**Kick-off: three-plot sensor cart for crop trials**

Plant breeders measure trial plots one at a time with hand-held instruments, and the crop changes before they finish. We will build a hand-pushed cart that straddles one plot and reads three neighbouring plots at once. Two people push it, stop and take a reading on a laptop. Volume is 3 a year.

**Field**
- Plots at 1.5 m pitch, give or take 50 mm, planted 1.1 m wide, with bare paths between.
- Crop up to 0.6 m tall; slopes up to 10 degrees.
- Dry, dusty weather; stored indoors behind a door 2.4 m square. Large assemblies may come off for this, without opening the electronics.

**Instruments (already chosen)**
- Per plot, up to 1.5 kg: web camera, spectrometer fibre, infrared radiometer, NDVI head with a 36 degree view, ultrasonic height sensor.
- Per cart: GPS, three sky reference sensors, air probe.
- Two row markers, 1 kg each on an M10 stud, one at each side ahead of the instruments.

**Settings in the field**
- Instrument height adjustable over 300 mm, in steps of 50 mm or less, always 0.6 m or more above the crop.
- Tilt of 20 degrees fore and aft.
- All three sets aim alike after resetting, and nothing drops when a setting is loosened.
- No part of the cart in a level NDVI view.

**Handling and power**
- Ready to run, 90 kg at most.
- Per person, no more than 90 N to push and 160 N to lift.
- The work surface takes 200 N besides its equipment.
- 12 V supply, about 70 W, 3 hours on a charge.

Our workshop saws, machines, welds and prints. Regular suppliers cast, mould, forge, extrude, cut sheet, coat and make circuit boards.

## Design

**What the plots fix**

The wheels must run in the paths, so the track follows from the 1.5 m pitch. I set it at 1410 mm. The inner fork faces are then 1260 mm apart, against 1100 mm of crop, and the shelf's underside is 700 mm up. The crew pushes from behind and works at the shelf there, so the instruments go in front. That puts weight ahead of the wheels, and most of the layout deals with it.

**Keeping the nose up**

A boom behind the cart would hang at head height where the crew walks, and the crew would stand in the sensors' views. The boom therefore sits 960 mm ahead of the front uprights.

I estimate 80 kg in all, with the centre of gravity about 100 mm ahead of the uprights and 1.0 m up. An axle under the uprights would let the cart fall on its nose. I rake the front forks 50 degrees to an axle 420 mm ahead. The restoring moment is 785 N × 0.32 m = 250 N m. The battery, converter and laptop stay on the shelf as counterweight.

The rear axle is 940 mm behind the front one. The crew turns the cart by lifting the rear: 250 / 0.85 m = 295 N, or about 150 N each. Front castors would save the lift, but they would wander in a soft path under two thirds of the weight. All four forks are fixed.

**Frame**

At three a year, sawn and welded S235 tube beats anything that needs tooling. Uprights and crossbar are 35 × 35 × 1.5 mm; the shelf ring is 2 mm thick because every load passes through it.

The arms are 50 × 25 × 1.5 mm box and end 1350 mm ahead, in front of the cameras, where brackets take the row markers. A person leaning on one arm end tips the cart at 250 / 0.93 m = 270 N, so that is the arm's worst load on level ground. With about 80 N from the boom, an unstrutted arm would see (270 × 1333 + 80 × 905) / 2662 mm³ = 162 MPa at its root. A 45 degree strut meets it 743 mm out, and the most the arm then sees is about 65 MPa, at that point.

Fork blades are 40 × 20 × 2 mm. A tie at 420 mm height joins front and rear blades, so they share the bending; below it the front blade's lever is only 107 mm, against 441 mm up to the shelf. The wheels are bought 26 × 1.75 inch bicycle wheels with 100 mm cup-and-cone hubs. They sit between laser-cut 5 mm axle plates.

The handles are 22 × 2 mm tube, passed through both walls of the rear uprights. Lifting 160 N at the tip gives 160 × 250 / 577 mm³ = 69 MPa.

**Boom and height setting**

The boom is 40 × 2 mm aluminium tube, 3280 mm long, on two 30 × 3 mm posts. An outer sensor bar of about 35 N, with 1.5 kg of instruments, at its far stop bends the overhang by 35 × 838³ / (3 × 69,000 × 43,200) = 2.3 mm, plus the boom's slope at the post. A 30 mm tube of the same wall would bend 2.5 times as much.

A winch would lift both ends together, but it adds mass high and forward for a job done once a field. Instead each boom clamp stands on a detent pin in one of 16 holes, 25 mm apart. One end is moved at a time. One hole of difference tilts the boom by 25 / 1592 = 0.9 degrees, which would jam a plain 50 mm bore with 0.4 mm play. So the post bore is eased sideways by 0.6 mm above and below a 16 mm land, and it then touches only at 1.4 degrees. Fore and aft it guides over its full length, because the boom lies 38 mm off the post. Less its lead-ins it is 49 mm long, so it stays free there up to a friction of 49 / (2 × 38) = 0.64.

**Three sets that aim alike**

Separate ball joints would give each sensor its own error. I put each set on one 30 mm tube along the travel, with all its locating holes drilled in one jig. Dog-point screws, spring pins and a pin in the clamp fix the other directions, so only the bar's tilt is set by hand. The camera is the exception: it hangs on one tripod screw and is squared up by eye when it is fitted. A steel core in the bar's rear balances the sensors, so a slack bar hangs near level.

The mast with GPS and sky sensors stands on the cart's centreline. The centre bar therefore hangs 45 mm to one side and the boom is offset by 40 mm to match. The crew steers 45 mm off centre.

**Making the smaller pieces**

Clamps and post saddles are milled from 6061. Each bore has 0.4 mm of play for tube tolerance and coating, and a 3 mm slit to close it. The sensor collars are milled too, but hold by their dog-point screws. Post collars, fibre holders, hoods, sound pipes and bar cores are turned. Brackets are laser cut and bent from 3 or 5 mm sheet. The camera mount and sky holder are printed in ASA, with the bore upright. The deck is 12 mm plywood, routed with shallow pockets that stop battery and laptop from sliding. Bolts through the arms pass through welded spacers, so they cannot crush the 1.5 mm walls.

**Leads and power**

Each bar has a potted junction box, so only a fibre, a camera lead and a trunk lead leave it. A loose service loop lets the bar reach both stops and tilt 30 degrees. Clips and ties on bar, boom and deck carry the pull before any plug does. Camera runs come out longer than the 5 m of a passive USB lead, so they use active extensions.

Every boom lead ends in a plug on the front of the sealed box. The mast's 12-pin plug cannot enter a bar's 8-pin socket. A 24 Ah sealed battery feeds a 10 A fuse, the main switch and one interface board.

**Assembly and service**

The frame is welded and powder coated, then gets its wheels and deck. The battery goes on before the other equipment, as counterweight. Posts follow. Bars and mast are built on the bench and threaded on the boom, which is lowered onto the pins. Looms come next, and the battery is connected last. To remove the boom, the crew unplugs the leads, opens the deck clips and arm ties, takes out the two stop bolts, slackens the boom clamps on the posts and lifts the boom off; the box stays shut.

**Check against the brief**

- Plot pitch: met. Equal spacing reaches 1593 mm, against 1550 mm.
- Crop and paths: met, 700 mm high and 1260 mm wide. Steered 45 mm off centre, the nearer fork passes the crop by 35 mm; steering that closely has to be tested.
- Height: met, 375 mm on the pins in 25 mm steps. At the lower stop and the worst tilt the sound pipe is 1330 mm up, 730 mm above the crop.
- Tilt: met, 30 degrees each way, against 20.
- Aim: met in part. The jig-drilled holes keep the sensors of a bar in line, but nothing indexes the tilt, so the three bars must be matched after each resetting; to be tested over a target. One digital angle gauge, not in the model yet, goes with the cart and is held on each bar's clamp in turn, so that all three are set to one reading.
- Nothing drops: met while the pins are in, missed while one is moved: that end of the boom must then be held by hand. A printed label on each post, below its saddle, gives the rule that its pin is moved only while the clamp is tight, and the clamp slackened only while the pin is in; an end let slip then falls about one hole, 25 mm. This stays open until a screw stop under each boom clamp lowers the end.
- NDVI view: met. With the boom on its top pin the view is about 500 mm in radius at axle height, and the nearest fork is 575 mm to the side. The sound pipe clears it by only about 4 mm, so this has to be tested, and the pipe shortened if it shows.
- Row markers: met, on 11 mm eyes 113 mm ahead of the cameras.
- Slope: about 15 degrees with markers on and boom high, by estimate; to be tested. There is no brake, and the chocks for each stop aren't in the model yet.
- Door: met with the boom off, 2068 mm wide and 2059 mm high.
- Mass: probably missed. The drawn pieces come to about 85 kg, not 80, and to 90 kg with full instruments and markers, before the arm props. The frame has to be lightened and the sums on 80 kg redone; to be weighed.
- Lift: about 150 N each on the level, by estimate; to be tested. Missed by two people facing up a 10 degree slope, 785 × (0.32 cos 10° + sin 10°) / 0.98 = 392 N, and with the boom off, (250 + 86) / 0.85 = 395 N. The handles have to reach 250 mm further back.
- Push: on the level, 180 N moves 785 N up to a rolling resistance of 0.23. Up a 10 degree slope the climb alone takes 136 N, which leaves a resistance of only 0.06, so soft soil uphill will probably miss the target; to be tested. Will the buyer keep the cart to slopes of 3 degrees on soft soil, which leaves (180 − 41) / 784 = 0.18, still to be tested there?
- Work surface: met, about 30 MPa in a shelf rail under 200 N, and about 4 MPa in a 400 mm strip of the deck where a pocket leaves 9 mm, against about 235 and 20 MPa.
- Supply: 70 W for 3 hours takes 17.5 Ah, 73 per cent of the battery's rating. Lead-acid gives about 19 Ah at this rate when new and less with age, so a larger battery has to be chosen, and this is to be tested.

Weak spots: nobody may hang on the arms; cameras and laptop are not sealed, so rain stops work and dust may shorten their life, and dust covers have to be designed; and from behind the rear tyres the laptop is a reach of almost half a metre. Safe work ahead of the wheels is missed: since 270 N on an arm's end tips the cart, or 94 N facing down a 10 degree slope, each arm needs a folding prop there, put down before anyone steps ahead of the wheels. It has to be worked out how a prop of 1.5 m folds along an arm of 1.3 m, past strut, post saddle and sleeves, and how its foot finds uneven ground. The props add weight in front, and each kilogram at an arm's end takes 9 N m from the restoring 250 N m, so the balance has to be worked out again.

To the buyer: the model that follows still lacks the arm props. The cart cannot be released without them.

design.py (build123d, millimetres) builds the pieces and their assembly, and ends with product, the parts list, where each made piece names the folder of its shop programs. Its other words: bodies: what moves as one, the first standing still; joins: how the copies of a body hold; joints: a tree, each at 0 in the pose drawn; holds_by: the pair that keeps a setting, or hand, or load; loose: taken away before the rest moves; flexible: thin and springy; stops: copies that meet at the end of a range; rolls: how it runs on the floor; cables: drawn only; order: each copy with the way it comes from, and how far; show: about six seconds of the product at work; along: threaded on before the wire is fixed; in_place: wound, tied or threaded where it sits; yearly: how many are made in a year; spec: the ratings, loads, sizes and flows of such a product; turn: leaves its place by turning; drives: what moves each axis; tools: tool points with their payload. Part 1 of 4:

FILE: design.py
"""Hand-pushed crop phenotyping cart: a welded straddle frame on four bicycle wheels, with three sensor bars on a boom ahead of it.
x runs along the boom, y along the travel with the boom toward -y, z up; the front uprights stand at y = 0."""
import math
from functools import cache

from build123d import *


# Welded frame
FRAME_W = 1560  # over the uprights
TUBE, WALL = 35, 1.5  # square frame tube
SHELF_WALL = 2  # the shelf's ring takes every load
SHELF_LOW = 700  # clearance under the shelf
SHELF_DEEP = 430  # front to rear upright
FRAME_TOP = 1725
REAR_TOP = 1570  # top of the rear uprights
ARM_Z, ARM_END = 1530, -1350
ARM_W, ARM_H = 25, 50
LIGHT_TUBE = 25  # struts and guard rail
STRUT_Z, STRUT_ANGLE = 762, 45  # where a strut leaves its upright
GUARD_Z = 958
HANDLE_Z, HANDLE_L, HANDLE_D, HANDLE_WALL = 830, 250, 22, 2
HANDLE_HOLE, HANDLE_IN = 22.25, 3  # it passes through its upright and is welded to both walls
GRIP_L, GRIP_D = 120, 29
SHEET, BEND_R = 3, 4  # gussets and brackets: thickness, inside radius
GUSSET, GUSSET_TOE = 125, 12
LEG_GUSSET_H, LEG_GUSSET_L, LEG_GUSSET_W = 130, 110, 24
VENT_D, VENT_AT = 4, 90  # vent of each closed tube
ARM_BRACKET_ALONG, ARM_BRACKET_OUT = 95, 55
ARM_BRACKET_BOLTS = (35, 78)  # from the arm's end
ARM_BRACKET_EYE, ARM_BRACKET_EYE_AT = 11, 38
SPACER_D, SPACER_WALL, SPACER_L, SPACER_HOLE, SPACER_BEVEL = 10, 1.5, ARM_W, 10.2, 12.5  # round each bolt through an arm, welded into both walls

# Running gear: 26 x 1.75 bicycle front wheels, 100 mm hubs, M10 x 1 axles
WHEEL_D, TYRE_W, RIM_SEAT, RIM_W, SPOKES = 660, 45, 280, 25, 36
HUB_W, AXLE_D, AXLE_L = 100, 10, 140
BALL_D, BALL_RING, BALL_Z, BALLS = 4.76, 9, 37, 10
FRONT_AXLE, WHEELBASE = -420, 940  # a third of the weight stays on the rear axle, and the crew walks close behind the shelf
BLADE_W, BLADE_T, BLADE_WALL, BLADE_GAP = 40, 20, 2, 30  # fork blade, and from its end to the axle
FRONT_RAKE, REAR_RAKE = 50, 15  # blades from upright
AXLE_PLATE_T, AXLE_PLATE_L, AXLE_PLATE_W, AXLE_PLATE_NOSE, AXLE_SLOT = 5, 85, 26, 20, 10.5
TIE, TIE_Z = 20, 420

# Boom, posts and clamps: boom, posts and bars are drawn tube to EN 754-7
BOOM_D, BOOM_WALL, BOOM_L, BOOM_Y, BOOM_Z = 40, 2, 3280, -960, 1850
BOOM_X = 40  # the boom's middle, as it is set in its clamps
BAR_D, BAR_WALL = 30, 2  # diameter of posts, mast and sensor bars; wall of the sensor bars
POST_WALL, POST_LOW, POST_L = 3, 1345, 710
STOP_AT = 22  # stop bolts, from the top of each post and from each end of the boom
PIN_D, PIN_GRIP, PIN_TIP, PIN_EYE, PIN_PULL = 6, 50, 7, 7.25, 60  # a detent pin under each boom clamp carries the boom while it is slack
PIN_HOLE, PIN_PITCH, PIN_STEPS = 6.2, 25, range(-9, 7)  # its holes in the post
RELIEF, CLAMP_LAND = 0.6, 16  # a boom clamp's post bore is eased along the boom only, above and below the land that grips
DOWEL_D, DOWEL_L, DOWEL_HOLE = 3, 20, 3.2  # spring pins that clock bars, mast and sensors, and their hole in a bar
CROSS = 38  # boom to the tube that crosses it
BORE_PLAY, LEAD_IN, SLIT = 0.4, 0.5, 3  # of every slit clamp: room for the tube's tolerance and its coat
CLAMP_H, BAR_CLAMP_W, BOOM_CLAMP_W = 50, 40, 76
CLAMP_LUG, CLAMP_BLEND = 30, 8.5  # thickness over the two lugs of a slit, and their root radius
BOOM_LUG_END, BOOM_LUG_SCREW, BAR_LUG_END, BAR_LUG_SCREW = -36, -29, 67, 60
BOOM_CLAMP_SCREWS = (-22, 22)
SADDLE_W, SADDLE_BACK, SADDLE_BASE, SADDLE_BOLTS = 66, 21, 14, (48, 26)  # post's seat on the arm
SADDLE_NECK, SADDLE_LUG_END, SADDLE_SCREW = 13, 30, 23
POST_COLLAR_D, POST_COLLAR_H, POST_COLLAR_BORE = 42, 18, 30.8
LABEL_AT, LABEL_L, LABEL_T = 20, 120, 0.3  # from the post's lower end, under the saddle, where no clamp rubs it
CAP_L, CAP_WALL = 15, 2.5  # cap over each end of the boom

# Sensor bars: y from the boom, z from the bar's own axis
BAR_X = (-1450, 45, 1630)  # as set by hand over the three plots; the centre bar hangs beside the mast
BAR_FRONT, BAR_REAR = -222, 220  # each bar balances under the boom, and hangs level when its clamp is slack
CAMERA_BOLT_Y, CAMERA_SCREW_Y, FIBRE_Y = -206.5, -240, -150
MOUNT_FRONT, MOUNT_REAR, MOUNT_W, MOUNT_H, MOUNT_BORE = -257, -190, 60, 45, 30.6
CAMERA_W, CAMERA_L, CAMERA_H = 78, 54, 18
TRIPOD_SOCKET, TRIPOD_SCREW_L, TRIPOD_HOLE = 5.5, 50.8, 7  # ISO 1222 tripod socket; the 2 inch screw stands 4.2 out of the mount
HOLDER_D, HOLDER_H, SPIGOT_D, SPIGOT_L, SPIGOT_THREAD = 36, 62, 12, 42, 14  # the spigot is M12 x 1
HOLDER_WELL_D, HOLDER_WELL, HOLDER_SCREW_Z, PROBE_BORE = 14, 28, 16, 6.5
HOOD_D, HOOD_L, HOOD_BORE, HOOD_THREAD = 24, 42, 17, 18
PROBE_D, PROBE_TIP, PROBE_TOP = 6.35, -42, 95  # 1/4 inch fibre probe
COLLAR_D, COLLAR_T, COLLAR_BLEND = 42, 16, 5.5
COLLAR_FOOT_W, COLLAR_FOOT, COLLAR_HOLE_Y, COLLAR_HOLES = 30, -36, -28, (-8, 8)
COLLAR_LUG, COLLAR_LUG_END = 20, 25  # boss of the set screw
COLLAR_SCREW_L, DOG_D, DOG_L, DOG_HOLE = 12, 4, 3, 4.1  # its dog point sits in a hole in the top of the bar
SENSOR_SHEET, SENSOR_BEND_R = 5, 7  # hangers and ultrasonic brackets
RADIOMETER_Y, NDVI_Y, SONAR_Y = -103, -41, 58  # front faces of the three collars
HANGER_W, HANGER_TOP, HANGER_LOW, HANGER_HOLE = 36, -20, -102, -87
RADIOMETER_D, RADIOMETER_L, RADIOMETER_FLAT = 23, 60, 10.5
NDVI_W, NDVI_H, NDVI_T = 43, 40, 27
SONAR_SEAT, SONAR_FOOT, SONAR_REACH, SONAR_BRACKET_W, SONAR_HOLE = -165, 74, 48, 46, 30.5  # underside of the bracket's foot
SONAR_D, SONAR_L, SONAR_NOSE, SONAR_NUT = 30, 100, 25, 5  # M30 x 1.5 barrel
PIPE_D, PIPE_L, PIPE_BORE, PIPE_THREAD = 42, 58, 35, 22
JUNCTION_Y, JUNCTION_L, JUNCTION_W, JUNCTION_H, JUNCTION_BOLTS = 155, 100, 56, 32, (-38, 38)
JUNCTION_PORTS, PLUG_L = (-22, 0, 22), 34
CORE_D, CORE_L, CORE_HEAD_D, CORE_HEAD, CORE_CENTRE, CORE_TAPPED = 25.2, 112, 29, 4, 5, 17  # in the rear of each bar
CORE_CLIP_HOLE = 15  # M6 in its head, for the clip of the bar's leads
CAMERA_LEAD = (36, 8)  # passes beside and above the bar's axis
TAG_Y, TAG_L, TAG_W, TAG_T, TAG_EYE, TAG_TILT = -62, 46, 30, 2, 6, 45  # orange tag on the right bar's camera lead

# Mast: z from the boom's axis; mast and crossarm are solid bars
MAST_LOW, MAST_L = -25, 205
HEAD_LOW, HEAD_H, HEAD_W, HEAD_DEEP, HEAD_SIDE_H = 67, 132, 68, 65, 120
HEAD_TOP_W, HEAD_TOP_DEEP, GPS_BOLT_AT, GPS_HOLE = 52, 56, 30, 16.5  # 5/8-11 bolt
WING_DEEP, WING_LEG, WING_LEG_W, WING_TONGUE = 130, 73, 42, (64, 39)  # a plate runs on to the rear from the head's left side, and down in a leg
WING_BOLTS, WING_JUNCTION, WING_CLIP = ((16, 52), (48, 52)), (68, 98), (-62, 102)  # its bolts, junction box and lead clip: up the head, and from its front
CROSSARM_Z, CROSSARM_D, CROSSARM_L, MAST_BOLT_Z = 150, 25, 404, 90
CROSSARM_HOLE = CROSSARM_D + 0.6
GPS_D, GPS_H = 128, 66
SKY_X, SKY_W, SKY_BOSS, SKY_LOW, SKY_TOP, SKY_SHELF = 130, 46, 40, -33, 40, 10
SKY_FRONT, SKY_REAR, SKY_NDVI, SKY_PYRANOMETER, SKY_FIBRE = -68, 88, -44, 42, 72  # along the holder

# Shelf
DECK_T, DECK_W, DECK_POCKET, DECK_SCREWS = 12, 1476, 3, (-700, -350, 0, 350, 700)
DRAIN_D = 10  # at the front and rear edge of each pocket
BOX_AT, BOX_W, BOX_L, BOX_H, BOX_LID, BOX_WALL, BOX_R = (-345, 210), 400, 300, 150, 50, 3, 20
BOX_LUGS, BOX_POSTS, BOX_BOSSES, BOX_BOSS_H, LUG_T = (250, 330), (368, 268), (250, 250), 11, 5
UPPER_ROW, USB_X, TRUNK_X = 98, (-150, -100, -50), {"right": 46, "mast": 84, "centre": 122, "left": 160}  # sockets in the front of the box
LOWER_ROW, FIBRE_X, GLAND_X = 55, (-150, -105, -60, -15), (60, 105, 155)
LARGE_GLAND, SMALL_GLAND = (25, 30, 30, 17), (12, 15, 21, 6.5)  # thread, flats, height, bore; the last two are small, for leads without plugs
USB_D, USB_FLANGE, USB_TAIL, USB_HOOD = 25, 3, 20, 45  # sealed USB coupler, M25 x 1.5
M12_D, M12_FLANGE, M12_TAIL, M12_REACH, M12_PLUG = 16, 4, 19, 8.5, 55  # M12 connector to IEC 61076-2, in an M16 x 1.5 hole
SMA_D, SMA_OUT, SMA_REACH, SMA_PLUG = 6.35, 8, 5, 24  # SMA 905 bulkhead adapter, 1/4-36
FERRULE_D, FERRULE_L, FERRULE_GAP = 3.15, 9.8, 0.05  # SMA 905 ferrule to IEC 61754-22, and the air between two tips
PLATE_W, PLATE_L, PLATE_NOTCH = 372, 272, 16
SPECTROMETER, SPECTROMETER_X, SPECTROMETER_Y, SPECTROMETER_PORT = (30, 120, 80), (-150, -100, -50, 0), 68, 62  # on edge, one behind each fibre socket
DAQ, DAQ_AT, HUB, HUB_AT, MODULE_SCREWS = (75, 185, 30), (78, 30), (44, 170, 24), (150, 22), (-45, 45)
BOARD_AT, BOARD_W, BOARD_L, BOARD_T, BOARD_R, STANDOFF = (-62, -68), 180, 100, 1.6, 3, 8
BOARD_HOLES, NANO_AT = [(x, y) for y in (-45, 45) for x in (-85, 0, 85)], (-64, -27)
SOCKETS = {"left": (-63, 38), "centre": (-21, 38), "mast": (21, 38), "right": (63, 38), "air": (81, 22), "supply": (81, -26),
           "converter": (66, -41), "hub": (18, -41), "acquisition": (-23, -39)}  # on the board
CONVERTER_AT, CONVERTER, CONVERTER_BOLTS = (-82, 140), (106, 140, 112), (60, 164)
BATTERY_AT, BATTERY, BATTERY_POSTS, BATTERY_POST_D = (100, 175), (175, 166, 125), (130, 60), 14
STRAP_W, STRAP_T, STRAP_R, STRAP_FOOT, STRAP_BOLT = 40, SHEET, BEND_R, 30, 19
PAD_L, PAD_T, PAD_SQUEEZE, PAD_X = 40, 10, 2.5, 61  # two foam pads under the strap
SWITCH_AT, SWITCH_Z, SWITCH_D, SWITCH_FLANGE, SWITCH_SCREWS = (-592, 72), 64, 42, 8, (-28, 28)
CASE_W, CASE_H, CASE_DEEP, CASE_LID, CASE_R, CASE_Z = 80, 110, 70, 15, 6, 57  # sealed box behind the switch, and its middle over the deck
CASE_POSTS, CASE_INSERTS, CASE_SEAT = (64, 94), (52, 60), 8  # lid screws, blind inserts in its back, and the lid under a screw's head
CASE_GLAND, WIRE_D, WIRE_RING = (20, 24, 27, 13), 3.5, 3.2  # in its back; the seal has a hole for each of three wires
SWITCH_BRACKET_W, SWITCH_BRACKET_H, SWITCH_BRACKET_FOOT, SWITCH_WINDOW, SWITCH_BOLT_AT, SWITCH_BOLTS = 76, 100, 50, 32, 39, (-16, 16)
CHARGE_Z = 24  # charging socket, under the switch
LAPTOP_AT, LAPTOP_W, LAPTOP_L, LAPTOP_BACK, LAPTOP_H, LID_AXIS, LID_OPEN = (480, 130), 380, 236, 8, 20, 26, 110
BELT_Y, BELT_W, BELT_T, BELT_SLOT = 148.5, 15, 1.2, 6  # the laptop's strap, between keyboard and touch pad
AIR_PROBE_X, AIR_PROBE_D, AIR_PROBE_ENDS = 98, 16, (-55, 103)
CLIP_T, CLIP_W, CLIP_LINER, CLIP_SCREW = 0.8, 12, 1.5, 16
CLEAR = {3: 3.4, 4: 4.5, 5: 5.5, 6: 6.6, 8: 9}  # clearance holes
TAPPING_PILOT = 4
RIB_BITE, STRETCH = 0.35, 0.025  # of a soft plug's ribs in its tube, and of a soft cap on it
SLEEVE_D, TIE_W, TIE_T = 28, 4.8, 1.3  # cable sleeves and their ties
LEFT_TIES, LEFT_SLEEVES = (-470, -330), ((-2, 40), (-31, 40))  # along the arm; the sleeves, from its middle
RIGHT_TIE, RIGHT_SLEEVE, BOOM_TIE, BOOM_SLEEVE = -230, (-28, 27), 33, (-5, 40)
CROSSING, CROSSING_SLOPE = (-964, 1955), 27  # the left and centre sleeves are tied together in front of the left post
SLEEVE_TIE_AT = 6  # three of the sleeves' ends are closed by a tie, so far in; the others are taped
LOOM_CLIP, LOOM_CLIP_REACH = (15, 1, 1.8), 11  # rubber-lined P-clips, DIN 3016: width, band, liner; from the bundle to the M6 screw
BAR_LEADS_D, MAST_LEADS_D = 10, 9  # over a bar's three leads and the mast's two
BOOM_CLIP_X, BOOM_CLIP_SLOPE = (-680, -635), 40  # left and centre sleeve, where no bar slides; the centre one crosses the boom aslant
LOOM_BRACKETS_AT = (((-675, 45), 0), ((-35, -12), -90))  # on the deck, at the left and near the middle: heel, turn
LOOM_FOOT, LOOM_LEG, LOOM_W, LOOM_BOLT_AT, LOOM_BOLTS, LOOM_HOLES, LOOM_SLOPE = 55, 132, 40, 44, (-10, 10), (66, 120), 20

# Worked out
SIDE_X = (FRAME_W - TUBE) / 2
SHELF_Z, SHELF_TOP = SHELF_LOW + TUBE / 2, SHELF_LOW + TUBE
DECK_TOP, DECK_L = SHELF_TOP + DECK_T, SHELF_DEEP + TUBE
FRONT_UPRIGHT_L, REAR_UPRIGHT_L = FRAME_TOP - TUBE / 2 - SHELF_TOP, REAR_TOP - SHELF_TOP
BEARER_L, GUARD_L, ARM_L = SHELF_DEEP - TUBE, FRAME_W - 2 * TUBE, -ARM_END - TUBE / 2
STRUT_L = (ARM_Z - ARM_H / 2 - STRUT_Z) / math.sin(math.radians(STRUT_ANGLE))
AXLE_Z, REAR_AXLE = WHEEL_D / 2, FRONT_AXLE + WHEELBASE
FORK_HALF = HUB_W / 2 + AXLE_PLATE_T + BLADE_T / 2
WHEEL_X = FRAME_W / 2 - BLADE_T / 2 - FORK_HALF
FRONT_BLADE_L, REAR_BLADE_L = ((SHELF_LOW - AXLE_Z) / math.cos(math.radians(a)) for a in (FRONT_RAKE, REAR_RAKE))
TIE_FRONT, TIE_REAR = ((TIE_Z - AXLE_Z) * math.tan(math.radians(a)) + BLADE_W / 2 / math.cos(math.radians(a)) for a in (FRONT_RAKE, REAR_RAKE))
TIE_L = WHEELBASE - TIE_FRONT - TIE_REAR
ARM_OUT, ARM_IN = SIDE_X + ARM_W / 2, SIDE_X - ARM_W / 2
POST_X, POST_Y = ARM_OUT + SADDLE_BACK, BOOM_Y + CROSS
POST_COLLAR_Z = ARM_Z + ARM_H / 2
PIN_Z = BOOM_Z - (CLAMP_H + PIN_D) / 2
POST_HOLES = [(POST_COLLAR_Z + POST_COLLAR_H / 2 - POST_LOW, "x", CLEAR[5]), *[(PIN_Z - POST_LOW + k * PIN_PITCH, "y", PIN_HOLE) for k in PIN_STEPS], (POST_L - STOP_AT, "y", CLEAR[5])]
BOOM_HOLES = [s * (BOOM_L / 2 - STOP_AT) for s in (-1, 1)]
CORE_LIFT = (BAR_D - CORE_D) / 2 - BAR_WALL  # its screws draw it up against the bar's wall
HANGER_DOWELS = [(s * ((RADIOMETER_D + DOWEL_D) / 2 + 0.1), HANGER_HOLE + (NDVI_H + DOWEL_D) / 2 + 0.1) for s in (-1, 1)]  # they flank a radiometer, or lie on top of an NDVI head
CROSSARM_Y = (BAR_D + CROSSARM_D) / 2  # behind the mast's axis
STRAP_SPAN, STRAP_H = BATTERY[0] + 2 * STRAP_R + 2 * STRAP_T, BATTERY[2] - DECK_POCKET + PAD_T - PAD_SQUEEZE + STRAP_T
PLATE_TOP = BOX_BOSS_H + SHEET
SMA_IN = 2 * FERRULE_L + FERRULE_GAP - SMA_OUT  # the adapter is as long as the two ferrules that meet in it
CASE_BACK = SWITCH_AT[1] + CASE_LID + CASE_DEEP
LOOM_CLIP_LEGS = 2 * LOOM_CLIP[1]
X, Y, Z = Vector(1, 0, 0), Vector(0, 1, 0), Vector(0, 0, 1)
LOW, HIGH = (Align.CENTER, Align.CENTER, Align.MIN), (Align.CENTER, Align.CENTER, Align.MAX)


def grid(size, centre=(0, 0)):
    """The four corners of a rectangle."""
    return [(centre[0] + i * size[0] / 2, centre[1] + j * size[1] / 2) for j in (-1, 1) for i in (-1, 1)]


def at(origin, z, x=None):
    """A place whose own z, and x if given, point these ways."""
    return Plane(origin=origin, z_dir=z, x_dir=x or (Y if abs(Vector(z).X) > 0.9 else X)).location


def near(vertices, *points):
    """The corners of a sketch that lie at these points."""
    return [min(vertices, key=lambda v: math.dist((v.X, v.Y), p)) for p in points]


ARM_HOLES = [*grid(SADDLE_BOLTS, (-POST_Y - TUBE / 2, 0)), *[(ARM_L - s, 0) for s in ARM_BRACKET_BOLTS]]
STANDOFFS_AT = [(BOARD_AT[0] + x, BOARD_AT[1] + y) for x, y in BOARD_HOLES]
STRAP_BOLTS = [(BATTERY_AT[0] + s * (STRAP_SPAN / 2 + STRAP_BOLT), BATTERY_AT[1]) for s in (-1, 1)]
LOOM_BRACKETS = [Pos(*heel, DECK_TOP) * Rot(Z=turn) for heel, turn in LOOM_BRACKETS_AT]
LOOM_BOLTS_AT = [tuple((p * Pos(-LOOM_BOLT_AT, y)).position)[:2] for p in LOOM_BRACKETS for y in LOOM_BOLTS]
DECK_BOLTS = [*[(p, LUG_T) for p in grid(BOX_LUGS, BOX_AT)], *[(p, LUG_T) for p in grid(CONVERTER_BOLTS, CONVERTER_AT)], *[(p, STRAP_T) for p in STRAP_BOLTS],
              *[((SWITCH_AT[0] + x, CASE_BACK + SWITCH_BOLT_AT), SHEET) for x in SWITCH_BOLTS], *[(p, SHEET) for p in LOOM_BOLTS_AT]]  # each with the thickness that it clamps
DECK_SCREWS_AT = [(x, y) for y in (0, SHELF_DEEP) for x in DECK_SCREWS]
POCKETS = {"battery": (BATTERY_AT, BATTERY[0] + 3, BATTERY[1] + 3, 6),
           "laptop": ((LAPTOP_AT[0], LAPTOP_AT[1] + (LAPTOP_L - LAPTOP_BACK) / 2), LAPTOP_W + 2, LAPTOP_L + LAPTOP_BACK + 2, 8)}  # middle, width, length, corner radius
DRAINS = [(x, y + s * length / 2) for (x, y), _, length, _ in POCKETS.values() for s in (-1, 1)]
BELT_SLOTS = [(LAPTOP_AT[0] + s * (LAPTOP_W + BELT_SLOT) / 2, LAPTOP_AT[1] + BELT_Y) for s in (-1, 1)]
SPECTROMETERS_AT = [(x, SPECTROMETER_Y) for x in SPECTROMETER_X]
MODULE_SCREWS_AT = [(x, y + s) for x, y in (*SPECTROMETERS_AT, DAQ_AT, HUB_AT) for s in MODULE_SCREWS]


# ---------------------------------------------------------------- Frame

def box_tube(w, h, wall, x0, x1, start=0, end=0):
    """Rectangular tube along x, w across y and h across z, with a mitre at each end."""
    lean0, lean1 = (w * math.tan(math.radians(a)) for a in (start, end))
    with BuildPart() as tube:
        with BuildSketch(Plane.YZ.offset(x0 - w)):
            RectangleRounded(w, h, 2 * wall)
            RectangleRounded(w - 2 * wall, h - 2 * wall, wall, mode=Mode.SUBTRACT)
        extrude(amount=x1 - x0 + 2 * w)
        with BuildSketch():
            Polygon((x0 - lean0, -w), (x1 - lean1, -w), (x1 + lean1, w), (x0 + lean0, w), align=None)
        extrude(amount=h, both=True, mode=Mode.INTERSECT)
    return tube.part


def round_tube(d, wall, z0, z1):
    """Round tube along z."""
    with BuildPart() as tube:
        with BuildSketch(Plane.XY.offset(z0)):
            Circle(d / 2)
            Circle(d / 2 - wall, mode=Mode.SUBTRACT)
        extrude(amount=z1 - z0)
    return tube.part


def vented(tube, w, x=VENT_AT):
    """The tube with a vent through its -y wall."""
    with BuildPart() as piece:
        add(tube)
        with Locations(at((x, -w / 2, 0), -Y)):
            Hole(VENT_D / 2, 2 * BLADE_WALL)
    return piece.part


def make_shelf_rail():
    with BuildPart() as rail:
        add(box_tube(TUBE, TUBE, SHELF_WALL, -SIDE_X, SIDE_X, 45, -45))
        with Locations(*[(x, 0, TUBE / 2) for x in DECK_SCREWS]):
            Hole(TAPPING_PILOT / 2, 2 * WALL)
        with Locations(at((VENT_AT, 0, -TUBE / 2), -Z)):
            Hole(VENT_D / 2, 2 * WALL)
    return rail.part


def make_shelf_side():
    return box_tube(TUBE, TUBE, SHELF_WALL, 0, SHELF_DEEP, 45, -45)


def make_side_tie():
    """Between front and rear: under the deck over the inner fork blades, and at the top of the rear uprights."""
    return vented(box_tube(TUBE, TUBE, WALL, 0, BEARER_L), TUBE, BEARER_L / 2)


def make_front_upright():
    return box_tube(TUBE, TUBE, WALL, 0, FRONT_UPRIGHT_L, 0, -45)


def make_crossbar():
    with BuildPart() as bar:
        add(box_tube(TUBE, TUBE, WALL, -SIDE_X, SIDE_X, 45, -45))
        with Locations(at((0, TUBE / 2, 0), Y)):  # vent of the whole portal, on the underside
            Hole(VENT_D / 2, 2 * WALL)
    return bar.part


def make_rear_upright():
    with BuildPart() as upright:
        add(box_tube(TUBE, TUBE, WALL, 0, REAR_UPRIGHT_L))
        with Locations(at((HANDLE_Z - SHELF_TOP, 0, 0), Y)):
            Hole(HANDLE_HOLE / 2)
    return upright.part


def make_guard_rail():
    with BuildPart() as rail:
        add(box_tube(LIGHT_TUBE, LIGHT_TUBE, WALL, -GUARD_L / 2, GUARD_L / 2))
        with Locations(at((AIR_PROBE_X + CLIP_SCREW, -LIGHT_TUBE / 2, 0), -Y)):  # for the air probe's clip
            Hole(TAPPING_PILOT / 2, 2 * WALL)
    return rail.part


def make_handle():
    return round_tube(HANDLE_D, HANDLE_WALL, -TUBE - HANDLE_IN, HANDLE_L)


def make_arm():
    with BuildPart() as arm:
        add(box_tube(ARM_W, ARM_H, WALL, 0, ARM_L))
        with Locations(*[at((x, s * ARM_W / 2, z), s * Y) for x, z in ARM_HOLES for s in (-1, 1)]):  # the bevel leads a spacer in and takes its weld
            CounterSinkHole(SPACER_HOLE / 2, SPACER_BEVEL / 2, 2 * WALL, 90)
    return arm.part


def make_strut():
    return vented(box_tube(LIGHT_TUBE, LIGHT_TUBE, WALL, 0, STRUT_L, STRUT_ANGLE, STRUT_ANGLE - 90), LIGHT_TUBE)


def make_front_blade():
    return box_tube(BLADE_W, BLADE_T, BLADE_WALL, BLADE_GAP, FRONT_BLADE_L, 0, -FRONT_RAKE)


def make_rear_blade():
    return box_tube(BLADE_W, BLADE_T, BLADE_WALL, BLADE_GAP, REAR_BLADE_L, 0, -REAR_RAKE)


def make_fork_tie():
    return vented(box_tube(TIE, TIE, WALL, 0, TIE_L, FRONT_RAKE, -REAR_RAKE), TIE)


def make_axle_plate():
    """The axle lies at the origin, in a slot that opens away from the blade."""
    with BuildPart() as plate:
        with BuildSketch() as outline:
            Polygon((-AXLE_PLATE_NOSE, -AXLE_PLATE_NOSE), (AXLE_PLATE_NOSE / 2, -AXLE_PLATE_NOSE), (BLADE_GAP, -AXLE_PLATE_W / 2), (AXLE_PLATE_L, -AXLE_PLATE_W / 2),
                    (AXLE_PLATE_L, AXLE_PLATE_W / 2), (BLADE_GAP, AXLE_PLATE_W / 2), (AXLE_PLATE_NOSE / 2, AXLE_PLATE_NOSE), (-AXLE_PLATE_NOSE, AXLE_PLATE_NOSE), align=None)
            fillet(outline.vertices(), 8)
            SlotCenterPoint((-AXLE_PLATE_NOSE, 0), (0, 0), AXLE_SLOT, mode=Mode.SUBTRACT)
            fillet(near(outline.vertices(), (-AXLE_PLATE_NOSE, AXLE_SLOT / 2), (-AXLE_PLATE_NOSE, -AXLE_SLOT / 2)), 4)  # lead-in
        extrude(amount=AXLE_PLATE_T)
    return plate.part


def make_corner_gusset():
    with BuildPart() as gusset:
        with BuildSketch():
            Polygon((GUSSET_TOE, 0), (GUSSET, 0), (GUSSET, GUSSET_TOE / 2), (GUSSET_TOE / 2, GUSSET), (0, GUSSET), (0, GUSSET_TOE), align=None)
        extrude(amount=SHEET)
    return gusset.part


def make_leg_gusset():
    """A tee over the joint of upright, shelf side and fork blade."""
    with BuildPart() as gusset:
        with BuildSketch() as outline:
            Rectangle(LEG_GUSSET_W, LEG_GUSSET_H)
            Rectangle(LEG_GUSSET_L, LEG_GUSSET_W, align=(Align.MIN, Align.CENTER))
            fillet(near(outline.vertices(), *[(LEG_GUSSET_W / 2, s * LEG_GUSSET_W / 2) for s in (-1, 1)]), 25)
            fillet(near(outline.vertices(), *grid((LEG_GUSSET_W, LEG_GUSSET_H)), *[(LEG_GUSSET_L, s * LEG_GUSSET_W / 2) for s in (-1, 1)]), 6)
        extrude(amount=SHEET)
    return gusset.part


def angle_bracket(foot, leg, width, foot_holes, leg_holes, t=SHEET, radius=BEND_R):
    """Bent sheet: the foot lies on z = 0 from x = -foot to 0, the leg rises with its back on x = 0. Holes are (from the heel, across, diameter)."""
    with BuildPart() as bracket:
        with BuildSketch(Plane.XZ) as side:
            Polygon((-foot, 0), (0, 0), (0, leg), (-t, leg), (-t, t), (-foot, t), align=None)
            fillet(near(side.vertices(), (-t, t)), radius)
            fillet(near(side.vertices(), (0, 0)), radius + t)
        extrude(amount=width / 2, both=True)
        fillet(bracket.edges().filter_by(Axis.Z).group_by(Axis.X)[0] + bracket.edges().filter_by(Axis.X).group_by(Axis.Z)[-1], BEND_R)
        for s, y, d in foot_holes:
            with Locations((-s, y, 0)):
                Hole(d / 2, t)
        for s, y, d in leg_holes:
            with Locations(at((0, y, s), X)):
                Hole(d / 2, t)
    return bracket.part


ARM_BRACKET = (ARM_BRACKET_ALONG, ARM_BRACKET_OUT, ARM_H, [(s, 0, CLEAR[6]) for s in ARM_BRACKET_BOLTS], [(ARM_BRACKET_EYE_AT, 0, ARM_BRACKET_EYE)])


def make_arm_bracket():
    return angle_bracket(*ARM_BRACKET)


def make_arm_spacer():
    """Keeps a bolt from crushing the arm. It lies in both walls, and is TIG welded to them and dressed flush."""
    return round_tube(SPACER_D, SPACER_WALL, 0, SPACER_L)


def pocket_outline(name):
    middle, *size = POCKETS[name]
    with BuildSketch() as outline:
        with Locations(middle):
            RectangleRounded(*size)
    return outline.sketch


def make_deck():
    """Exterior plywood, painted all over."""
    with BuildPart() as deck:
        with BuildSketch():
            with Locations((0, SHELF_DEEP / 2)):
                RectangleRounded(DECK_W, DECK_L, 6)
        extrude(amount=DECK_T)
        with BuildSketch(Plane.XY.offset(DECK_T)):  # pockets that keep battery and laptop from sliding
            add([pocket_outline(name) for name in POCKETS])
        extrude(amount=-DECK_POCKET, mode=Mode.SUBTRACT)
        with Locations(*DECK_SCREWS_AT, *[p for p, _ in DECK_BOLTS]):
            Hole(CLEAR[5] / 2)
        with Locations(*DRAINS):
            Hole(DRAIN_D / 2)
        with BuildSketch():
            with Locations(*BELT_SLOTS):
                SlotCenterToCenter(BELT_W + 1, BELT_SLOT, rotation=90)
        extrude(amount=DECK_T, mode=Mode.SUBTRACT)
    return deck.part


# ---------------------------------------------------------------- Posts, boom and clamps

def make_post():
    with BuildPart() as post:
        add(round_tube(BAR_D, POST_WALL, 0, POST_L))
        for z, way, d in POST_HOLES:
            with Locations(at((0, 0, z), X if way == "x" else Y)):
                Hole(d / 2, BAR_D)
    return post.part


def saddle_outline():
    with BuildSketch() as outline:
        half = (-SADDLE_BACK, SADDLE_W / 2), (SADDLE_BASE - SADDLE_BACK, SADDLE_W / 2), (SADDLE_NECK, CLAMP_LUG / 2), (SADDLE_LUG_END, CLAMP_LUG / 2)
        Polygon(*[(x, -y) for x, y in half], *half[::-1], align=None)
        fillet(near(outline.vertices(), (SADDLE_NECK, CLAMP_LUG / 2), (SADDLE_NECK, -CLAMP_LUG / 2)), CLAMP_BLEND)
        fillet(outline.vertices().group_by(Axis.X)[0] + outline.vertices().group_by(Axis.X)[-1], 2)
    return outline.sketch


def make_post_saddle():
    """Bolted to the arm's outer face by four M6 bolts; two M6 screws draw its slit shut on the post."""
    with BuildPart() as saddle:
        extrude(saddle_outline(), amount=ARM_H / 2, both=True)
        with Locations(*[at((0, 0, s * ARM_H / 2), s * Z) for s in (-1, 1)]):
            CounterSinkHole((BAR_D + BORE_PLAY) / 2, (BAR_D + BORE_PLAY) / 2 + LEAD_IN, ARM_H, 90)
        with Locations((SADDLE_LUG_END, 0, 0)):
            Box(BAR_D + 10, SLIT, 2 * ARM_H, mode=Mode.SUBTRACT)
        with Locations(*[at((-SADDLE_BACK, y, z), -X) for y, z in grid(SADDLE_BOLTS)]):
            Hole(3, SADDLE_BACK + SADDLE_NECK)
        with Locations(*[at((SADDLE_SCREW, 0, s * SADDLE_BOLTS[1] / 2), Y) for s in (-1, 1)]):
            Hole(3, CLAMP_LUG)
            Cylinder(CLEAR[6] / 2, CLAMP_LUG, align=LOW, mode=Mode.SUBTRACT)
    return saddle.part


def make_clamp_plate():
    """One washer for a saddle's four bolts; it bears on their spacers."""
    with BuildPart() as plate:
        with BuildSketch():
            RectangleRounded(SADDLE_W + 4, ARM_H - 4, 5)
            with GridLocations(*SADDLE_BOLTS, 2, 2):
                Circle(CLEAR[6] / 2, mode=Mode.SUBTRACT)
        extrude(amount=SHEET)
    return plate.part


def make_post_collar():
    """Bolted through the post; it sits on the saddles and is the boom's lower stop."""
    with BuildPart() as collar:
        add(round_tube(POST_COLLAR_D, (POST_COLLAR_D - POST_COLLAR_BORE) / 2, 0, POST_COLLAR_H))
        chamfer(collar.edges().filter_by(GeomType.CIRCLE), LEAD_IN)
        with Locations(at((0, 0, POST_COLLAR_H / 2), X)):
            Hole(CLEAR[5] / 2)
    return collar.part


def make_post_label():
    """Half round the post, facing out: move the pin only while the clamp is tight, slacken the clamp only while the pin is in."""
    with BuildPart() as label:
        add(round_tube(BAR_D + 2 * LABEL_T, LABEL_T, 0, LABEL_L))
        split(bisect_by=Plane.YZ)
    return label.part


def clamp_side():
    """A crossover clamp seen along the boom: sketch x is the clamp's y, sketch y its z."""
    r = CLAMP_H / 2
    with BuildSketch() as side:
        Circle(r)
        Rectangle(BAR_LUG_END, CLAMP_H, align=(Align.MIN, Align.CENTER))
        Rectangle(-BOOM_LUG_END, CLAMP_LUG, align=(Align.MAX, Align.CENTER))
        fillet(near(side.vertices(), (-r, CLAMP_LUG / 2), (-r, -CLAMP_LUG / 2)), CLAMP_BLEND)
        fillet(side.vertices().group_by(Axis.X)[0] + side.vertices().group_by(Axis.X)[-1], 2)
    return side.sketch


def clamp_plan(width):
    """A crossover clamp seen along the tube that crosses the boom."""
    r = BAR_CLAMP_W / 2
    with BuildSketch() as plan:
        with Locations((0, CROSS)):
            Circle(r)
            Rectangle(BAR_CLAMP_W, CROSS - BOOM_LUG_END, align=(Align.CENTER, Align.MAX))
            Rectangle(CLAMP_LUG, BAR_LUG_END - CROSS, align=(Align.CENTER, Align.MIN))
        fillet(near(plan.vertices(), (CLAMP_LUG / 2, CROSS + 13), (-CLAMP_LUG / 2, CROSS + 13)), CLAMP_BLEND)
        if width > BAR_CLAMP_W:  # a longer sleeve on the boom
            with Locations((0, BOOM_LUG_END)):
                Rectangle(width, CLAMP_H / 2 - BOOM_LUG_END, align=(Align.CENTER, Align.MIN))
            fillet(near(plan.vertices(), (r, CLAMP_H / 2), (-r, CLAMP_H / 2)), CLAMP_BLEND)
    return plan.sketch


def crossover_clamp(width, screws):
    """The boom runs along x through the origin, the other tube along z; each bore is slit and drawn shut by M6 screws."""
    with BuildPart() as clamp:
        extrude(clamp_plan(width), amount=CLAMP_H, both=True)
        extrude(Plane.YZ * clamp_side(), amount=width, both=True, mode=Mode.INTERSECT)
        with Locations(*[at((s * width / 2, 0, 0), s * X) for s in (-1, 1)]):
            CounterSinkHole((BOOM_D + BORE_PLAY) / 2, (BOOM_D + BORE_PLAY) / 2 + LEAD_IN, width, 90)
        with Locations(*[at((0, CROSS, s * CLAMP_H / 2), s * Z) for s in (-1, 1)]):
            CounterSinkHole((BAR_D + BORE_PLAY) / 2, (BAR_D + BORE_PLAY) / 2 + LEAD_IN, CLAMP_H, 90)
        with Locations((0, BOOM_LUG_END, 0)):
            Box(2 * width, -BOOM_LUG_END, SLIT, mode=Mode.SUBTRACT)
        with Locations((0, BAR_LUG_END, 0)):
            Box(SLIT, BAR_D + 10, 2 * CLAMP_H, mode=Mode.SUBTRACT)
        with Locations(*[(x, BOOM_LUG_SCREW, 0) for x in screws], at((0, BAR_LUG_SCREW, 0), X)):
            Hole(3, CLAMP_LUG)  # M6
            Cylinder(CLEAR[6] / 2, CLAMP_LUG, align=LOW, mode=Mode.SUBTRACT)
    return clamp.part


def make_boom_clamp():
    """Fore and aft the post's bore guides over its whole length, so the boom's offset can't cock it; sideways it is eased, so one end can lead by a hole."""
    r = (BAR_D + BORE_PLAY) / 2
    with BuildPart() as clamp:
        add(crossover_clamp(BOOM_CLAMP_W, BOOM_CLAMP_SCREWS))
        for x in (-RELIEF, RELIEF):
            with Locations(*[at((x, CROSS, s * CLAMP_H / 2), s * Z) for s in (-1, 1)]):
                CounterSinkHole(r, r + LEAD_IN, (CLAMP_H - CLAMP_LAND) / 2, 90)
    return clamp.part


def make_bar_clamp():
    """A spring pin through its side keeps the bar from rolling and sliding."""
    with BuildPart() as clamp:
        add(crossover_clamp(BAR_CLAMP_W, (0,)))
        with Locations(at((BAR_CLAMP_W / 2, CROSS, 0), X)):
            Hole(DOWEL_D / 2, BAR_CLAMP_W / 2)
    return clamp.part


def make_boom():
    with BuildPart() as boom:
        add(round_tube(BOOM_D, BOOM_WALL, -BOOM_L / 2, BOOM_L / 2))
        with Locations(*[at((0, 0, z), Y) for z in BOOM_HOLES]):
            Hole(CLEAR[5] / 2, BOOM_D)
    return boom.part


# ---------------------------------------------------------------- Sensor bars

BAR_HOLES = [(CAMERA_BOLT_Y, "x", CLEAR[5]), (FIBRE_Y, "y", SPIGOT_D + 0.2)]  # right through
BAR_TOP_HOLES = [*[(y + COLLAR_T / 2, DOG_HOLE) for y in (RADIOMETER_Y, NDVI_Y, SONAR_Y)], *[(JUNCTION_Y + s, CLEAR[4]) for s in JUNCTION_BOLTS]]


def make_sensor_bar():
    """Its top is toward -y. The holes, drilled in one jig, aim every sensor the same way."""
    with BuildPart() as bar:
        add(round_tube(BAR_D, BAR_WALL, BAR_FRONT, BAR_REAR))
        for z, way, d in BAR_HOLES:
            with Locations(at((0, 0, z), X if way == "x" else Y)):
                Hole(d / 2, BAR_D)
        for z, d in BAR_TOP_HOLES:
            with Locations(at((0, -BAR_D / 2, z), -Y)):
                Hole(d / 2, 2 * BAR_WALL)
        with Locations(at((BAR_D / 2, 0, 0), X)):
            Hole(DOWEL_HOLE / 2, 2 * BAR_WALL)
    return bar.part


CORE_HOLES = [JUNCTION_Y + s - BAR_REAR for s in JUNCTION_BOLTS]


def make_bar_core():
    """Closes the rear of the bar, which ends on z = 0; it is the junction box's nut, and of steel to balance the sensors ahead of the boom."""
    with BuildPart() as core:
        Cylinder(CORE_D / 2, CORE_L, align=HIGH)
        Cylinder(CORE_HEAD_D / 2, CORE_HEAD, align=LOW)
        ends = core.faces().filter_by(Plane.XY).sort_by(Axis.Z)
        chamfer(ends[0].edges() + ends[-1].edges(), 1)
        with Locations((0, 0, -CORE_L)):  # for the lathe's centre
            Cone(CORE_CENTRE / 2, 0, CORE_CENTRE / 2, align=LOW, mode=Mode.SUBTRACT)
        with Locations(*[at((0, -CORE_D / 2, z), -Y) for z in CORE_HOLES]):
            Hole(2, CORE_TAPPED)  # M4
        with Locations((0, 0, CORE_HEAD)):
            Hole(3, CORE_CLIP_HOLE)  # M6
    return core.part


def make_camera_mount():
    """Pushed over the front of the bar, which runs along y; the camera hangs under it on a 1/4-20 tripod screw, whose washer seals the hole."""
    with BuildPart() as mount:
        with BuildSketch(Plane.XZ.offset(-MOUNT_FRONT)):
            RectangleRounded(MOUNT_W, MOUNT_H, 7)
        extrude(amount=MOUNT_FRONT - MOUNT_REAR)
        chamfer(mount.faces().filter_by(Axis.Y).edges(), 1)
        with Locations(at((0, MOUNT_REAR, 0), Y)):
            CounterSinkHole(MOUNT_BORE / 2, MOUNT_BORE / 2 + 1, MOUNT_REAR - BAR_FRONT, 90)
        with Locations(at((0, CAMERA_BOLT_Y, 0), X)):
            Hole(CLEAR[5] / 2)
        with BuildSketch():  # a lying hole is a teardrop
            with Locations((0, CAMERA_SCREW_Y)):
                Circle(TRIPOD_HOLE / 2)
                Rectangle(TRIPOD_HOLE / 2, TRIPOD_HOLE / 2, rotation=45, align=(Align.MIN, Align.MIN))
        extrude(amount=MOUNT_H, both=True, mode=Mode.SUBTRACT)
    return mount.part


def make_fibre_holder():
    """Its shoulder, at z = 0, stands on the bar; the spigot passes through the bar into the hood."""
    r, s, relief = HOLDER_D / 2, SPIGOT_D / 2, SPIGOT_THREAD - SPIGOT_L
    with BuildPart() as holder:
        with BuildSketch(Plane.XZ):
            Polygon((0, -SPIGOT_L), (s - 0.8, -SPIGOT_L), (s, 0.8 - SPIGOT_L), (s, relief), (s - 0.8, relief), (s - 0.8, relief + 2), (s, relief + 2), (s, 0),
                    (r - 1, 0), (r, 1), (r, HOLDER_H - 4), (r - 4, HOLDER_H), (0, HOLDER_H), align=None)
        revolve(axis=Axis.Z)
        with Locations((0, 0, HOLDER_H)):
            CounterBoreHole(PROBE_BORE / 2, HOLDER_WELL_D / 2, HOLDER_WELL)
        with Locations(at((0, 0, HOLDER_SCREW_Z), X)):  # M5 set screw on the probe
            Cylinder(2.5, HOLDER_D, align=LOW, mode=Mode.SUBTRACT)
    return holder.part


def make_fibre_hood():
    """Nut of the fibre holder, and the shade round the fibre's tip."""
    with BuildPart() as hood:
        Cylinder(HOOD_D / 2, HOOD_L, align=HIGH)
        chamfer(hood.edges().filter_by(GeomType.CIRCLE), 1)
        with Locations(at((0, 0, -HOOD_L), -Z)):
            CounterBoreHole(SPIGOT_D / 2, HOOD_BORE / 2, HOOD_L - HOOD_THREAD)
    return hood.part


def collar_outline():
    r = COLLAR_D / 2
    with BuildSketch() as outline:
        Circle(r)
        Rectangle(COLLAR_FOOT_W, -COLLAR_FOOT, align=(Align.CENTER, Align.MAX))
        Rectangle(COLLAR_LUG, COLLAR_LUG_END, align=(Align.CENTER, Align.MIN))
        fillet(near(outline.vertices(), *[(s * COLLAR_FOOT_W / 2, -0.7 * r) for s in (-1, 1)], *[(s * COLLAR_LUG / 2, 0.9 * r) for s in (-1, 1)]), COLLAR_BLEND)
        fillet(outline.vertices().group_by(Axis.Y)[0] + outline.vertices().group_by(Axis.Y)[-1], 1.5)
    return outline.sketch


def make_sensor_collar():
    """A ring on the bar, with an M6 set screw on top and two M4 holes in its foot for a hanger."""
    with BuildPart() as collar:
        extrude(collar_outline(), amount=-COLLAR_T)
        with Locations((0, 0, 0), at((0, 0, -COLLAR_T), -Z)):
            CounterSinkHole((BAR_D + BORE_PLAY) / 2, (BAR_D + BORE_PLAY) / 2 + LEAD_IN, COLLAR_T, 90)
        with Locations(*[(x, COLLAR_HOLE_Y) for x in COLLAR_HOLES]):
            Hole(2)
        with Locations(at((0, COLLAR_LUG_END, -COLLAR_T / 2), Y)):
            Hole(3, COLLAR_LUG_END)
    return collar.part


def make_sensor_hanger():
    with BuildPart() as hanger:
        with BuildSketch():
            with Locations((0, HANGER_TOP)):
                RectangleRounded(HANGER_W, HANGER_TOP - HANGER_LOW, 4, align=(Align.CENTER, Align.MAX))
            with Locations(*[(x, COLLAR_HOLE_Y) for x in COLLAR_HOLES]):
                Circle(CLEAR[4] / 2, mode=Mode.SUBTRACT)
            with Locations((0, HANGER_HOLE)):
                Circle(CLEAR[6] / 2, mode=Mode.SUBTRACT)
            with Locations(*HANGER_DOWELS):
                Circle(DOWEL_D / 2, mode=Mode.SUBTRACT)
        extrude(amount=SENSOR_SHEET)
    return hanger.part


SONAR_BRACKET = (SONAR_FOOT, HANGER_TOP - SONAR_SEAT, SONAR_BRACKET_W, [(SONAR_REACH, 0, SONAR_HOLE)], [(COLLAR_HOLE_Y - SONAR_SEAT, y, CLEAR[4]) for y in COLLAR_HOLES],
                 SENSOR_SHEET, SENSOR_BEND_R)


def make_ultrasonic_bracket():
    return angle_bracket(*SONAR_BRACKET)


def make_sound_pipe():
    """Screwed on the M30 x 1.5 barrel; it keeps the neighbours' echoes out."""
    with BuildPart() as pipe:
        Cylinder(PIPE_D / 2, PIPE_L, align=HIGH)
        chamfer(pipe.edges().filter_by(GeomType.CIRCLE), 1)
        with Locations(at((0, 0, -PIPE_L), -Z)):
            CounterBoreHole(SONAR_D / 2, PIPE_BORE / 2, PIPE_L - PIPE_THREAD)
    return pipe.part


# ---------------------------------------------------------------- Mast

def make_mast():
    with BuildPart() as mast:
        with Locations((0, 0, MAST_LOW)):
            Cylinder(BAR_D / 2, MAST_L, align=LOW)
        with Locations(*[at((0, 0, z), Y) for z in (MAST_BOLT_Z, CROSSARM_Z)]):
            Hole(CLEAR[5] / 2, BAR_D)
        with Locations(at((0, 0, 0), X)):
            Hole(DOWEL_HOLE / 2, BAR_D)
    return mast.part


HEAD_CROSSARM = (CROSSARM_Z - HEAD_LOW, SHEET + BAR_D / 2 + CROSSARM_Y)  # along the head, and from its front
HEAD_BOLTS = (MAST_BOLT_Z - HEAD_LOW, CROSSARM_Z - HEAD_LOW)

def make_mast_head():
    """A channel, x up the mast and z to the rear: the crossarm passes through its sides, and the GPS stands on its roof."""
    w, t = HEAD_W / 2, SHEET
    with BuildPart() as head:
        with BuildSketch(Plane.YZ) as channel:
            Polygon((-w, 0), (w, 0), (w, HEAD_DEEP), (w - t, HEAD_DEEP), (w - t, t), (t - w, t), (t - w, HEAD_DEEP), (-w, HEAD_DEEP), align=None)
            fillet(near(channel.vertices(), (w - t, t), (t - w, t)), BEND_R)
            fillet(near(channel.vertices(), (w, 0), (-w, 0)), BEND_R + t)
        extrude(amount=HEAD_SIDE_H)
        with BuildSketch(Plane.XZ) as roof:
            Polygon((HEAD_SIDE_H, 0), (HEAD_H, 0), (HEAD_H, HEAD_TOP_DEEP), (HEAD_H - t, HEAD_TOP_DEEP), (HEAD_H - t, t), (HEAD_SIDE_H, t), align=None)
            fillet(near(roof.vertices(), (HEAD_H - t, t)), BEND_R)
            fillet(near(roof.vertices(), (HEAD_H, 0)), BEND_R + t)
        extrude(amount=HEAD_TOP_W / 2, both=True)
        fillet(head.edges().filter_by(Axis.Y).group_by(Axis.Z)[-1] + head.edges().filter_by(Axis.X).filter_by_position(Axis.Z, HEAD_TOP_DEEP - 1, HEAD_TOP_DEEP + 1), BEND_R)
        with Locations(*[(x, 0, 0) for x in HEAD_BOLTS]):
            Hole(CLEAR[5] / 2)
        with Locations(at((HEAD_CROSSARM[0], 0, HEAD_CROSSARM[1]), Y)):
            Hole(CROSSARM_HOLE / 2)
        with Locations(at((HEAD_H, 0, GPS_BOLT_AT), X)):
            Hole(GPS_HOLE / 2, t)
        with Locations(*[at((x, -w, z), -Y) for x, z in WING_BOLTS]):
            Hole(CLEAR[5] / 2, t)
    return head.part


def make_mast_wing():
    """Carries the mast's junction box and lead clip; x runs up the mast and y to the rear. Its tongue lies on the head's side, under the crossarm."""
    (high, front), leg = WING_TONGUE, WING_DEEP - WING_LEG_W
    with BuildPart() as wing:
        with BuildSketch() as outline:
            Polygon((0, front), (high, front), (high, HEAD_DEEP), (HEAD_SIDE_H, HEAD_DEEP), (HEAD_SIDE_H, WING_DEEP), (-WING_LEG, WING_DEEP), (-WING_LEG, leg), (0, leg), align=None)
            fillet(outline.vertices(), BEND_R)
            for centres, d in ((WING_BOLTS, 5), ([(WING_JUNCTION[0] + s, WING_JUNCTION[1]) for s in JUNCTION_BOLTS], 4), ([WING_CLIP], 6)):
                with Locations(*centres):
                    Circle(CLEAR[d] / 2, mode=Mode.SUBTRACT)
        extrude(amount=SHEET)
    return wing.part


def make_crossarm():
    with BuildPart() as arm:
        Cylinder(CROSSARM_D / 2, CROSSARM_L)
        with Locations(*[at((0, 0, z), Y) for z in (0, SKY_X)]):
            Hole(CLEAR[5] / 2, CROSSARM_D)
    return arm.part


def make_sky_holder():
    """The crossarm runs along z; the three sky sensors stand in a row on the shelf, toward +y."""
    b, under = SKY_BOSS / 2, SKY_TOP - SKY_SHELF
    with BuildPart() as holder:
        with BuildSketch() as side:
            Polygon((-b, SKY_LOW), (b, SKY_LOW), (b, under), (SKY_REAR, under), (SKY_REAR, SKY_TOP), (SKY_FRONT, SKY_TOP), (SKY_FRONT, under), (-b, under), align=None)
            fillet(near(side.vertices(), (b, under), (-b, under), (b, SKY_LOW), (-b, SKY_LOW)), 10)
            fillet(side.vertices().group_by(Axis.X)[0] + side.vertices().group_by(Axis.X)[-1], 3)
        extrude(amount=SKY_W / 2, both=True)
        with Locations((0, 0, SKY_W / 2), at((0, 0, -SKY_W / 2), -Z)):
            CounterSinkHole(CROSSARM_D / 2 + 0.2, CROSSARM_D / 2 + 0.8, SKY_W, 90)
        with Locations(at((0, 0, 0), X)):
            Hole(CLEAR[5] / 2)
        for x, d in ((SKY_NDVI, 6), (SKY_PYRANOMETER, 6), (SKY_FIBRE, 8)):
            with Locations(at((x, SKY_TOP, 0), Y)):
                Hole(CLEAR[d] / 2, SKY_SHELF)
    return holder.part


# ---------------------------------------------------------------- Shelf

def make_mounting_plate():
    with BuildPart() as plate:
        with BuildSketch() as outline:
            Rectangle(PLATE_W, PLATE_L)
            chamfer(outline.vertices(), PLATE_NOTCH + 6)  # clears the corner posts
            with Locations(*grid(BOX_BOSSES), *MODULE_SCREWS_AT):
                Circle(CLEAR[4] / 2, mode=Mode.SUBTRACT)
            with Locations(*STANDOFFS_AT):
                Circle(1.5, mode=Mode.SUBTRACT)  # M3
        extrude(amount=SHEET)
    return plate.part


def make_interface_board():
    with BuildPart() as board:
        with BuildSketch():
            RectangleRounded(BOARD_W, BOARD_L, BOARD_R)
            with Locations(*BOARD_HOLES):
                Circle(1.6, mode=Mode.SUBTRACT)
        extrude(amount=BOARD_T)
    return board.part


def make_battery_strap():
    """A hat section, drawn with its crown on z = 0."""
    w, t, h = STRAP_SPAN / 2, STRAP_T, STRAP_H
    with BuildPart() as strap:
        with BuildSketch(Plane.XZ) as side:
            Polygon((0, 0), (w, 0), (w, h - t), (w + STRAP_FOOT, h - t), (w + STRAP_FOOT, h), (w - t, h), (w - t, t), (0, t), align=None)
            fillet(near(side.vertices(), (w - t, t), (w, h - t)), STRAP_R)
            fillet(near(side.vertices(), (w, 0), (w - t, h)), STRAP_R + t)
            mirror(about=Plane.YZ)
        extrude(amount=STRAP_W / 2, both=True)
        ends = strap.edges().filter_by(Axis.Z).group_by(Axis.X)
        fillet(ends[0] + ends[-1], BEND_R)
        with Locations((w + STRAP_BOLT, 0, h), (-w - STRAP_BOLT, 0, h)):
            Hole(CLEAR[5] / 2, t)
    return strap.part


SWITCH_BRACKET = (SWITCH_BRACKET_FOOT, SWITCH_BRACKET_H, SWITCH_BRACKET_W, [(SWITCH_BOLT_AT, y, CLEAR[5]) for y in SWITCH_BOLTS],
                  [(CASE_Z, 0, SWITCH_WINDOW), *[(z, y, CLEAR[4]) for y, z in grid(CASE_INSERTS, (0, CASE_Z))]])


def make_switch_bracket():
    """Holds the switch box by its back, clear of the deck; the gland passes through its window."""
    return angle_bracket(*SWITCH_BRACKET)


LOOM_BRACKET = (LOOM_FOOT, LOOM_LEG, LOOM_W, [(LOOM_BOLT_AT, y, CLEAR[5]) for y in LOOM_BOLTS], [(z, 0, CLEAR[6]) for z in LOOM_HOLES])


def make_loom_bracket():
    """Carries two clips, which take the looms' weight and pull before the plugs."""
    return angle_bracket(*LOOM_BRACKET)


# ---------------------------------------------------------------- Bought: wheels

def turned(*points):
    """A solid of revolution about z, from its (radius, z) outline."""
    with BuildPart() as solid:
        with BuildSketch(Plane.XZ):
            Polygon(*points, align=None)
        revolve(axis=Axis.Z)
    return solid.part


def make_wheel_axle():
    """Axle with its two cones and locknuts."""
    r, touch = AXLE_D / 2, BALL_D / 2 * math.sqrt(2)
    with BuildPart() as axle:
        add(turned((0, 0), (r, 0), (r, BALL_Z + touch + r - BALL_RING), (8.5, BALL_Z + touch + 8.5 - BALL_RING), (8.5, HUB_W / 2 - 5), (r, HUB_W / 2 - 5), (r, AXLE_L / 2 - 0.6), (r - 0.6, AXLE_L / 2), (0, AXLE_L / 2)))
        with BuildSketch(Plane.XY.offset(HUB_W / 2)):
            RegularPolygon(8.5, 6, major_radius=False)
        extrude(amount=-5)
        mirror(about=Plane.XY)
    return axle.part


def make_hub_balls():
    """Ten 3/16 inch balls in their cage."""
    with BuildPart() as balls:
        add(round_tube(2 * BALL_RING + 1.6, 1.6, -0.4, 0.4))
        with PolarLocations(BALL_RING, BALLS):
            Sphere(BALL_D / 2 - 0.01)
    return balls.part


def make_wheel():
    """Hub shell with its cups and dust caps, spokes laced three-cross, rim and valve."""
    cup, floor, bed = BALL_RING + BALL_D / 2, BALL_Z - BALL_D / 2, RIM_SEAT - 12
    with BuildPart() as wheel:
        add(turned((6.5, 0), (10, 0), (11, 22), (15, 28), (23, 28), (23, 37), (15, 37), (14, 44), (8.6, 44), (8.6, 43), (cup, 43), (cup, floor), (6.5, floor)))
        add(turned((bed, 0), (bed + 1, 7), (bed + 6, RIM_W / 2), (RIM_SEAT + 6, RIM_W / 2), (RIM_SEAT + 6, RIM_W / 2 - 2), (RIM_SEAT, RIM_W / 2 - 2), (RIM_SEAT, 0)))
        mirror(about=Plane.XY)
        spokes = []
        for k in range(SPOKES):
            side, lead = (-1) ** k, (-1) ** (k // 2)
            a = 360 * k / SPOKES
            start = (19.5 * X).rotate(Axis.Z, a + lead * 60) + side * (32.5 + 2.5 * lead) * Z
            way = ((bed + 4) * X).rotate(Axis.Z, a) + side * 2 * Z - start
            spokes.append(Solid.make_cylinder(1, way.length, Plane(start, z_dir=way)))
        add(spokes)
        with Locations(Rot(Z=180 / SPOKES) * at((bed + 4, 0, 0), -X)):
            Cylinder(4, 30, align=LOW)
    return wheel.part


def make_tyre():
    r, casing = TYRE_W / 2, AXLE_Z - 4
    with BuildPart() as tyre:
        with BuildSketch(Plane.XZ):
            with Locations((AXLE_Z - r - 1, 0)):
                Circle(r)
            with Locations((casing, 0)):
                Rectangle(r, TYRE_W, align=(Align.MIN, Align.CENTER), mode=Mode.SUBTRACT)
                Rectangle(8, 5)  # centre rib
            with Locations((RIM_SEAT, 0)):  # beads
                Rectangle(r, RIM_W - 4, align=(Align.MIN, Align.CENTER))
                Rectangle(r, RIM_W - 10, mode=Mode.SUBTRACT)
            with Locations((AXLE_Z - r - 2, 0)):
                Circle(r - 4, mode=Mode.SUBTRACT)
        revolve(axis=Axis.Z)
        with Locations(*[Rot(Z=(k + 0.5 + s / 4) * 360 / SPOKES) * Pos(casing + 1, 0, s * 7.3) for k in range(SPOKES) for s in (-1, 1)]):
            Box(4, 22, 6.5)  # tread blocks
    return tyre.part


# ---------------------------------------------------------------- Bought: sensors

def make_camera():
    """Flat web camera, looking down; its 1/4-20 tripod thread is at the origin."""
    with BuildPart() as camera:
        with BuildSketch():
            with Locations((0, -10)):
                RectangleRounded(CAMERA_W, CAMERA_L, 14)
        extrude(amount=-CAMERA_H)
        fillet(camera.faces().filter_by(Axis.Z).edges(), 4)
        Hole(6.35 / 2, TRIPOD_SOCKET)
        with Locations((0, -14, -CAMERA_H)):
            Cylinder(12, 4)
            with Locations((0, 0, -2)):
                Cone(9, 4, 3, align=LOW, mode=Mode.SUBTRACT)
    return camera.part


def make_fibre_probe():
    shoulder = BAR_D / 2 + HOLDER_H - HOLDER_WELL
    return turned((0, PROBE_TIP), (PROBE_D / 2, PROBE_TIP), (PROBE_D / 2, shoulder), (5.5, shoulder), (5.5, PROBE_TOP - 16), (2.5, PROBE_TOP), (0, PROBE_TOP))


def make_radiometer():
    """Thermopile looking down, with an M6 thread at the origin of the flat on its +y side."""
    r, h = RADIOMETER_D / 2, RADIOMETER_L / 2
    with BuildPart() as radiometer:
        with Locations((0, -RADIOMETER_FLAT, 0)):
            add(turned((0, 5 - h), (4, 5 - h), (7, -h), (r - 1, -h), (r, 1 - h), (r, h - 2), (r - 2, h), (4, h), (3, h + 8), (0, h + 8)))
        split(bisect_by=Plane.XZ)
        with Locations(at((0, 0, 0), Y)):
            Hole(3, 9)
    return radiometer.part
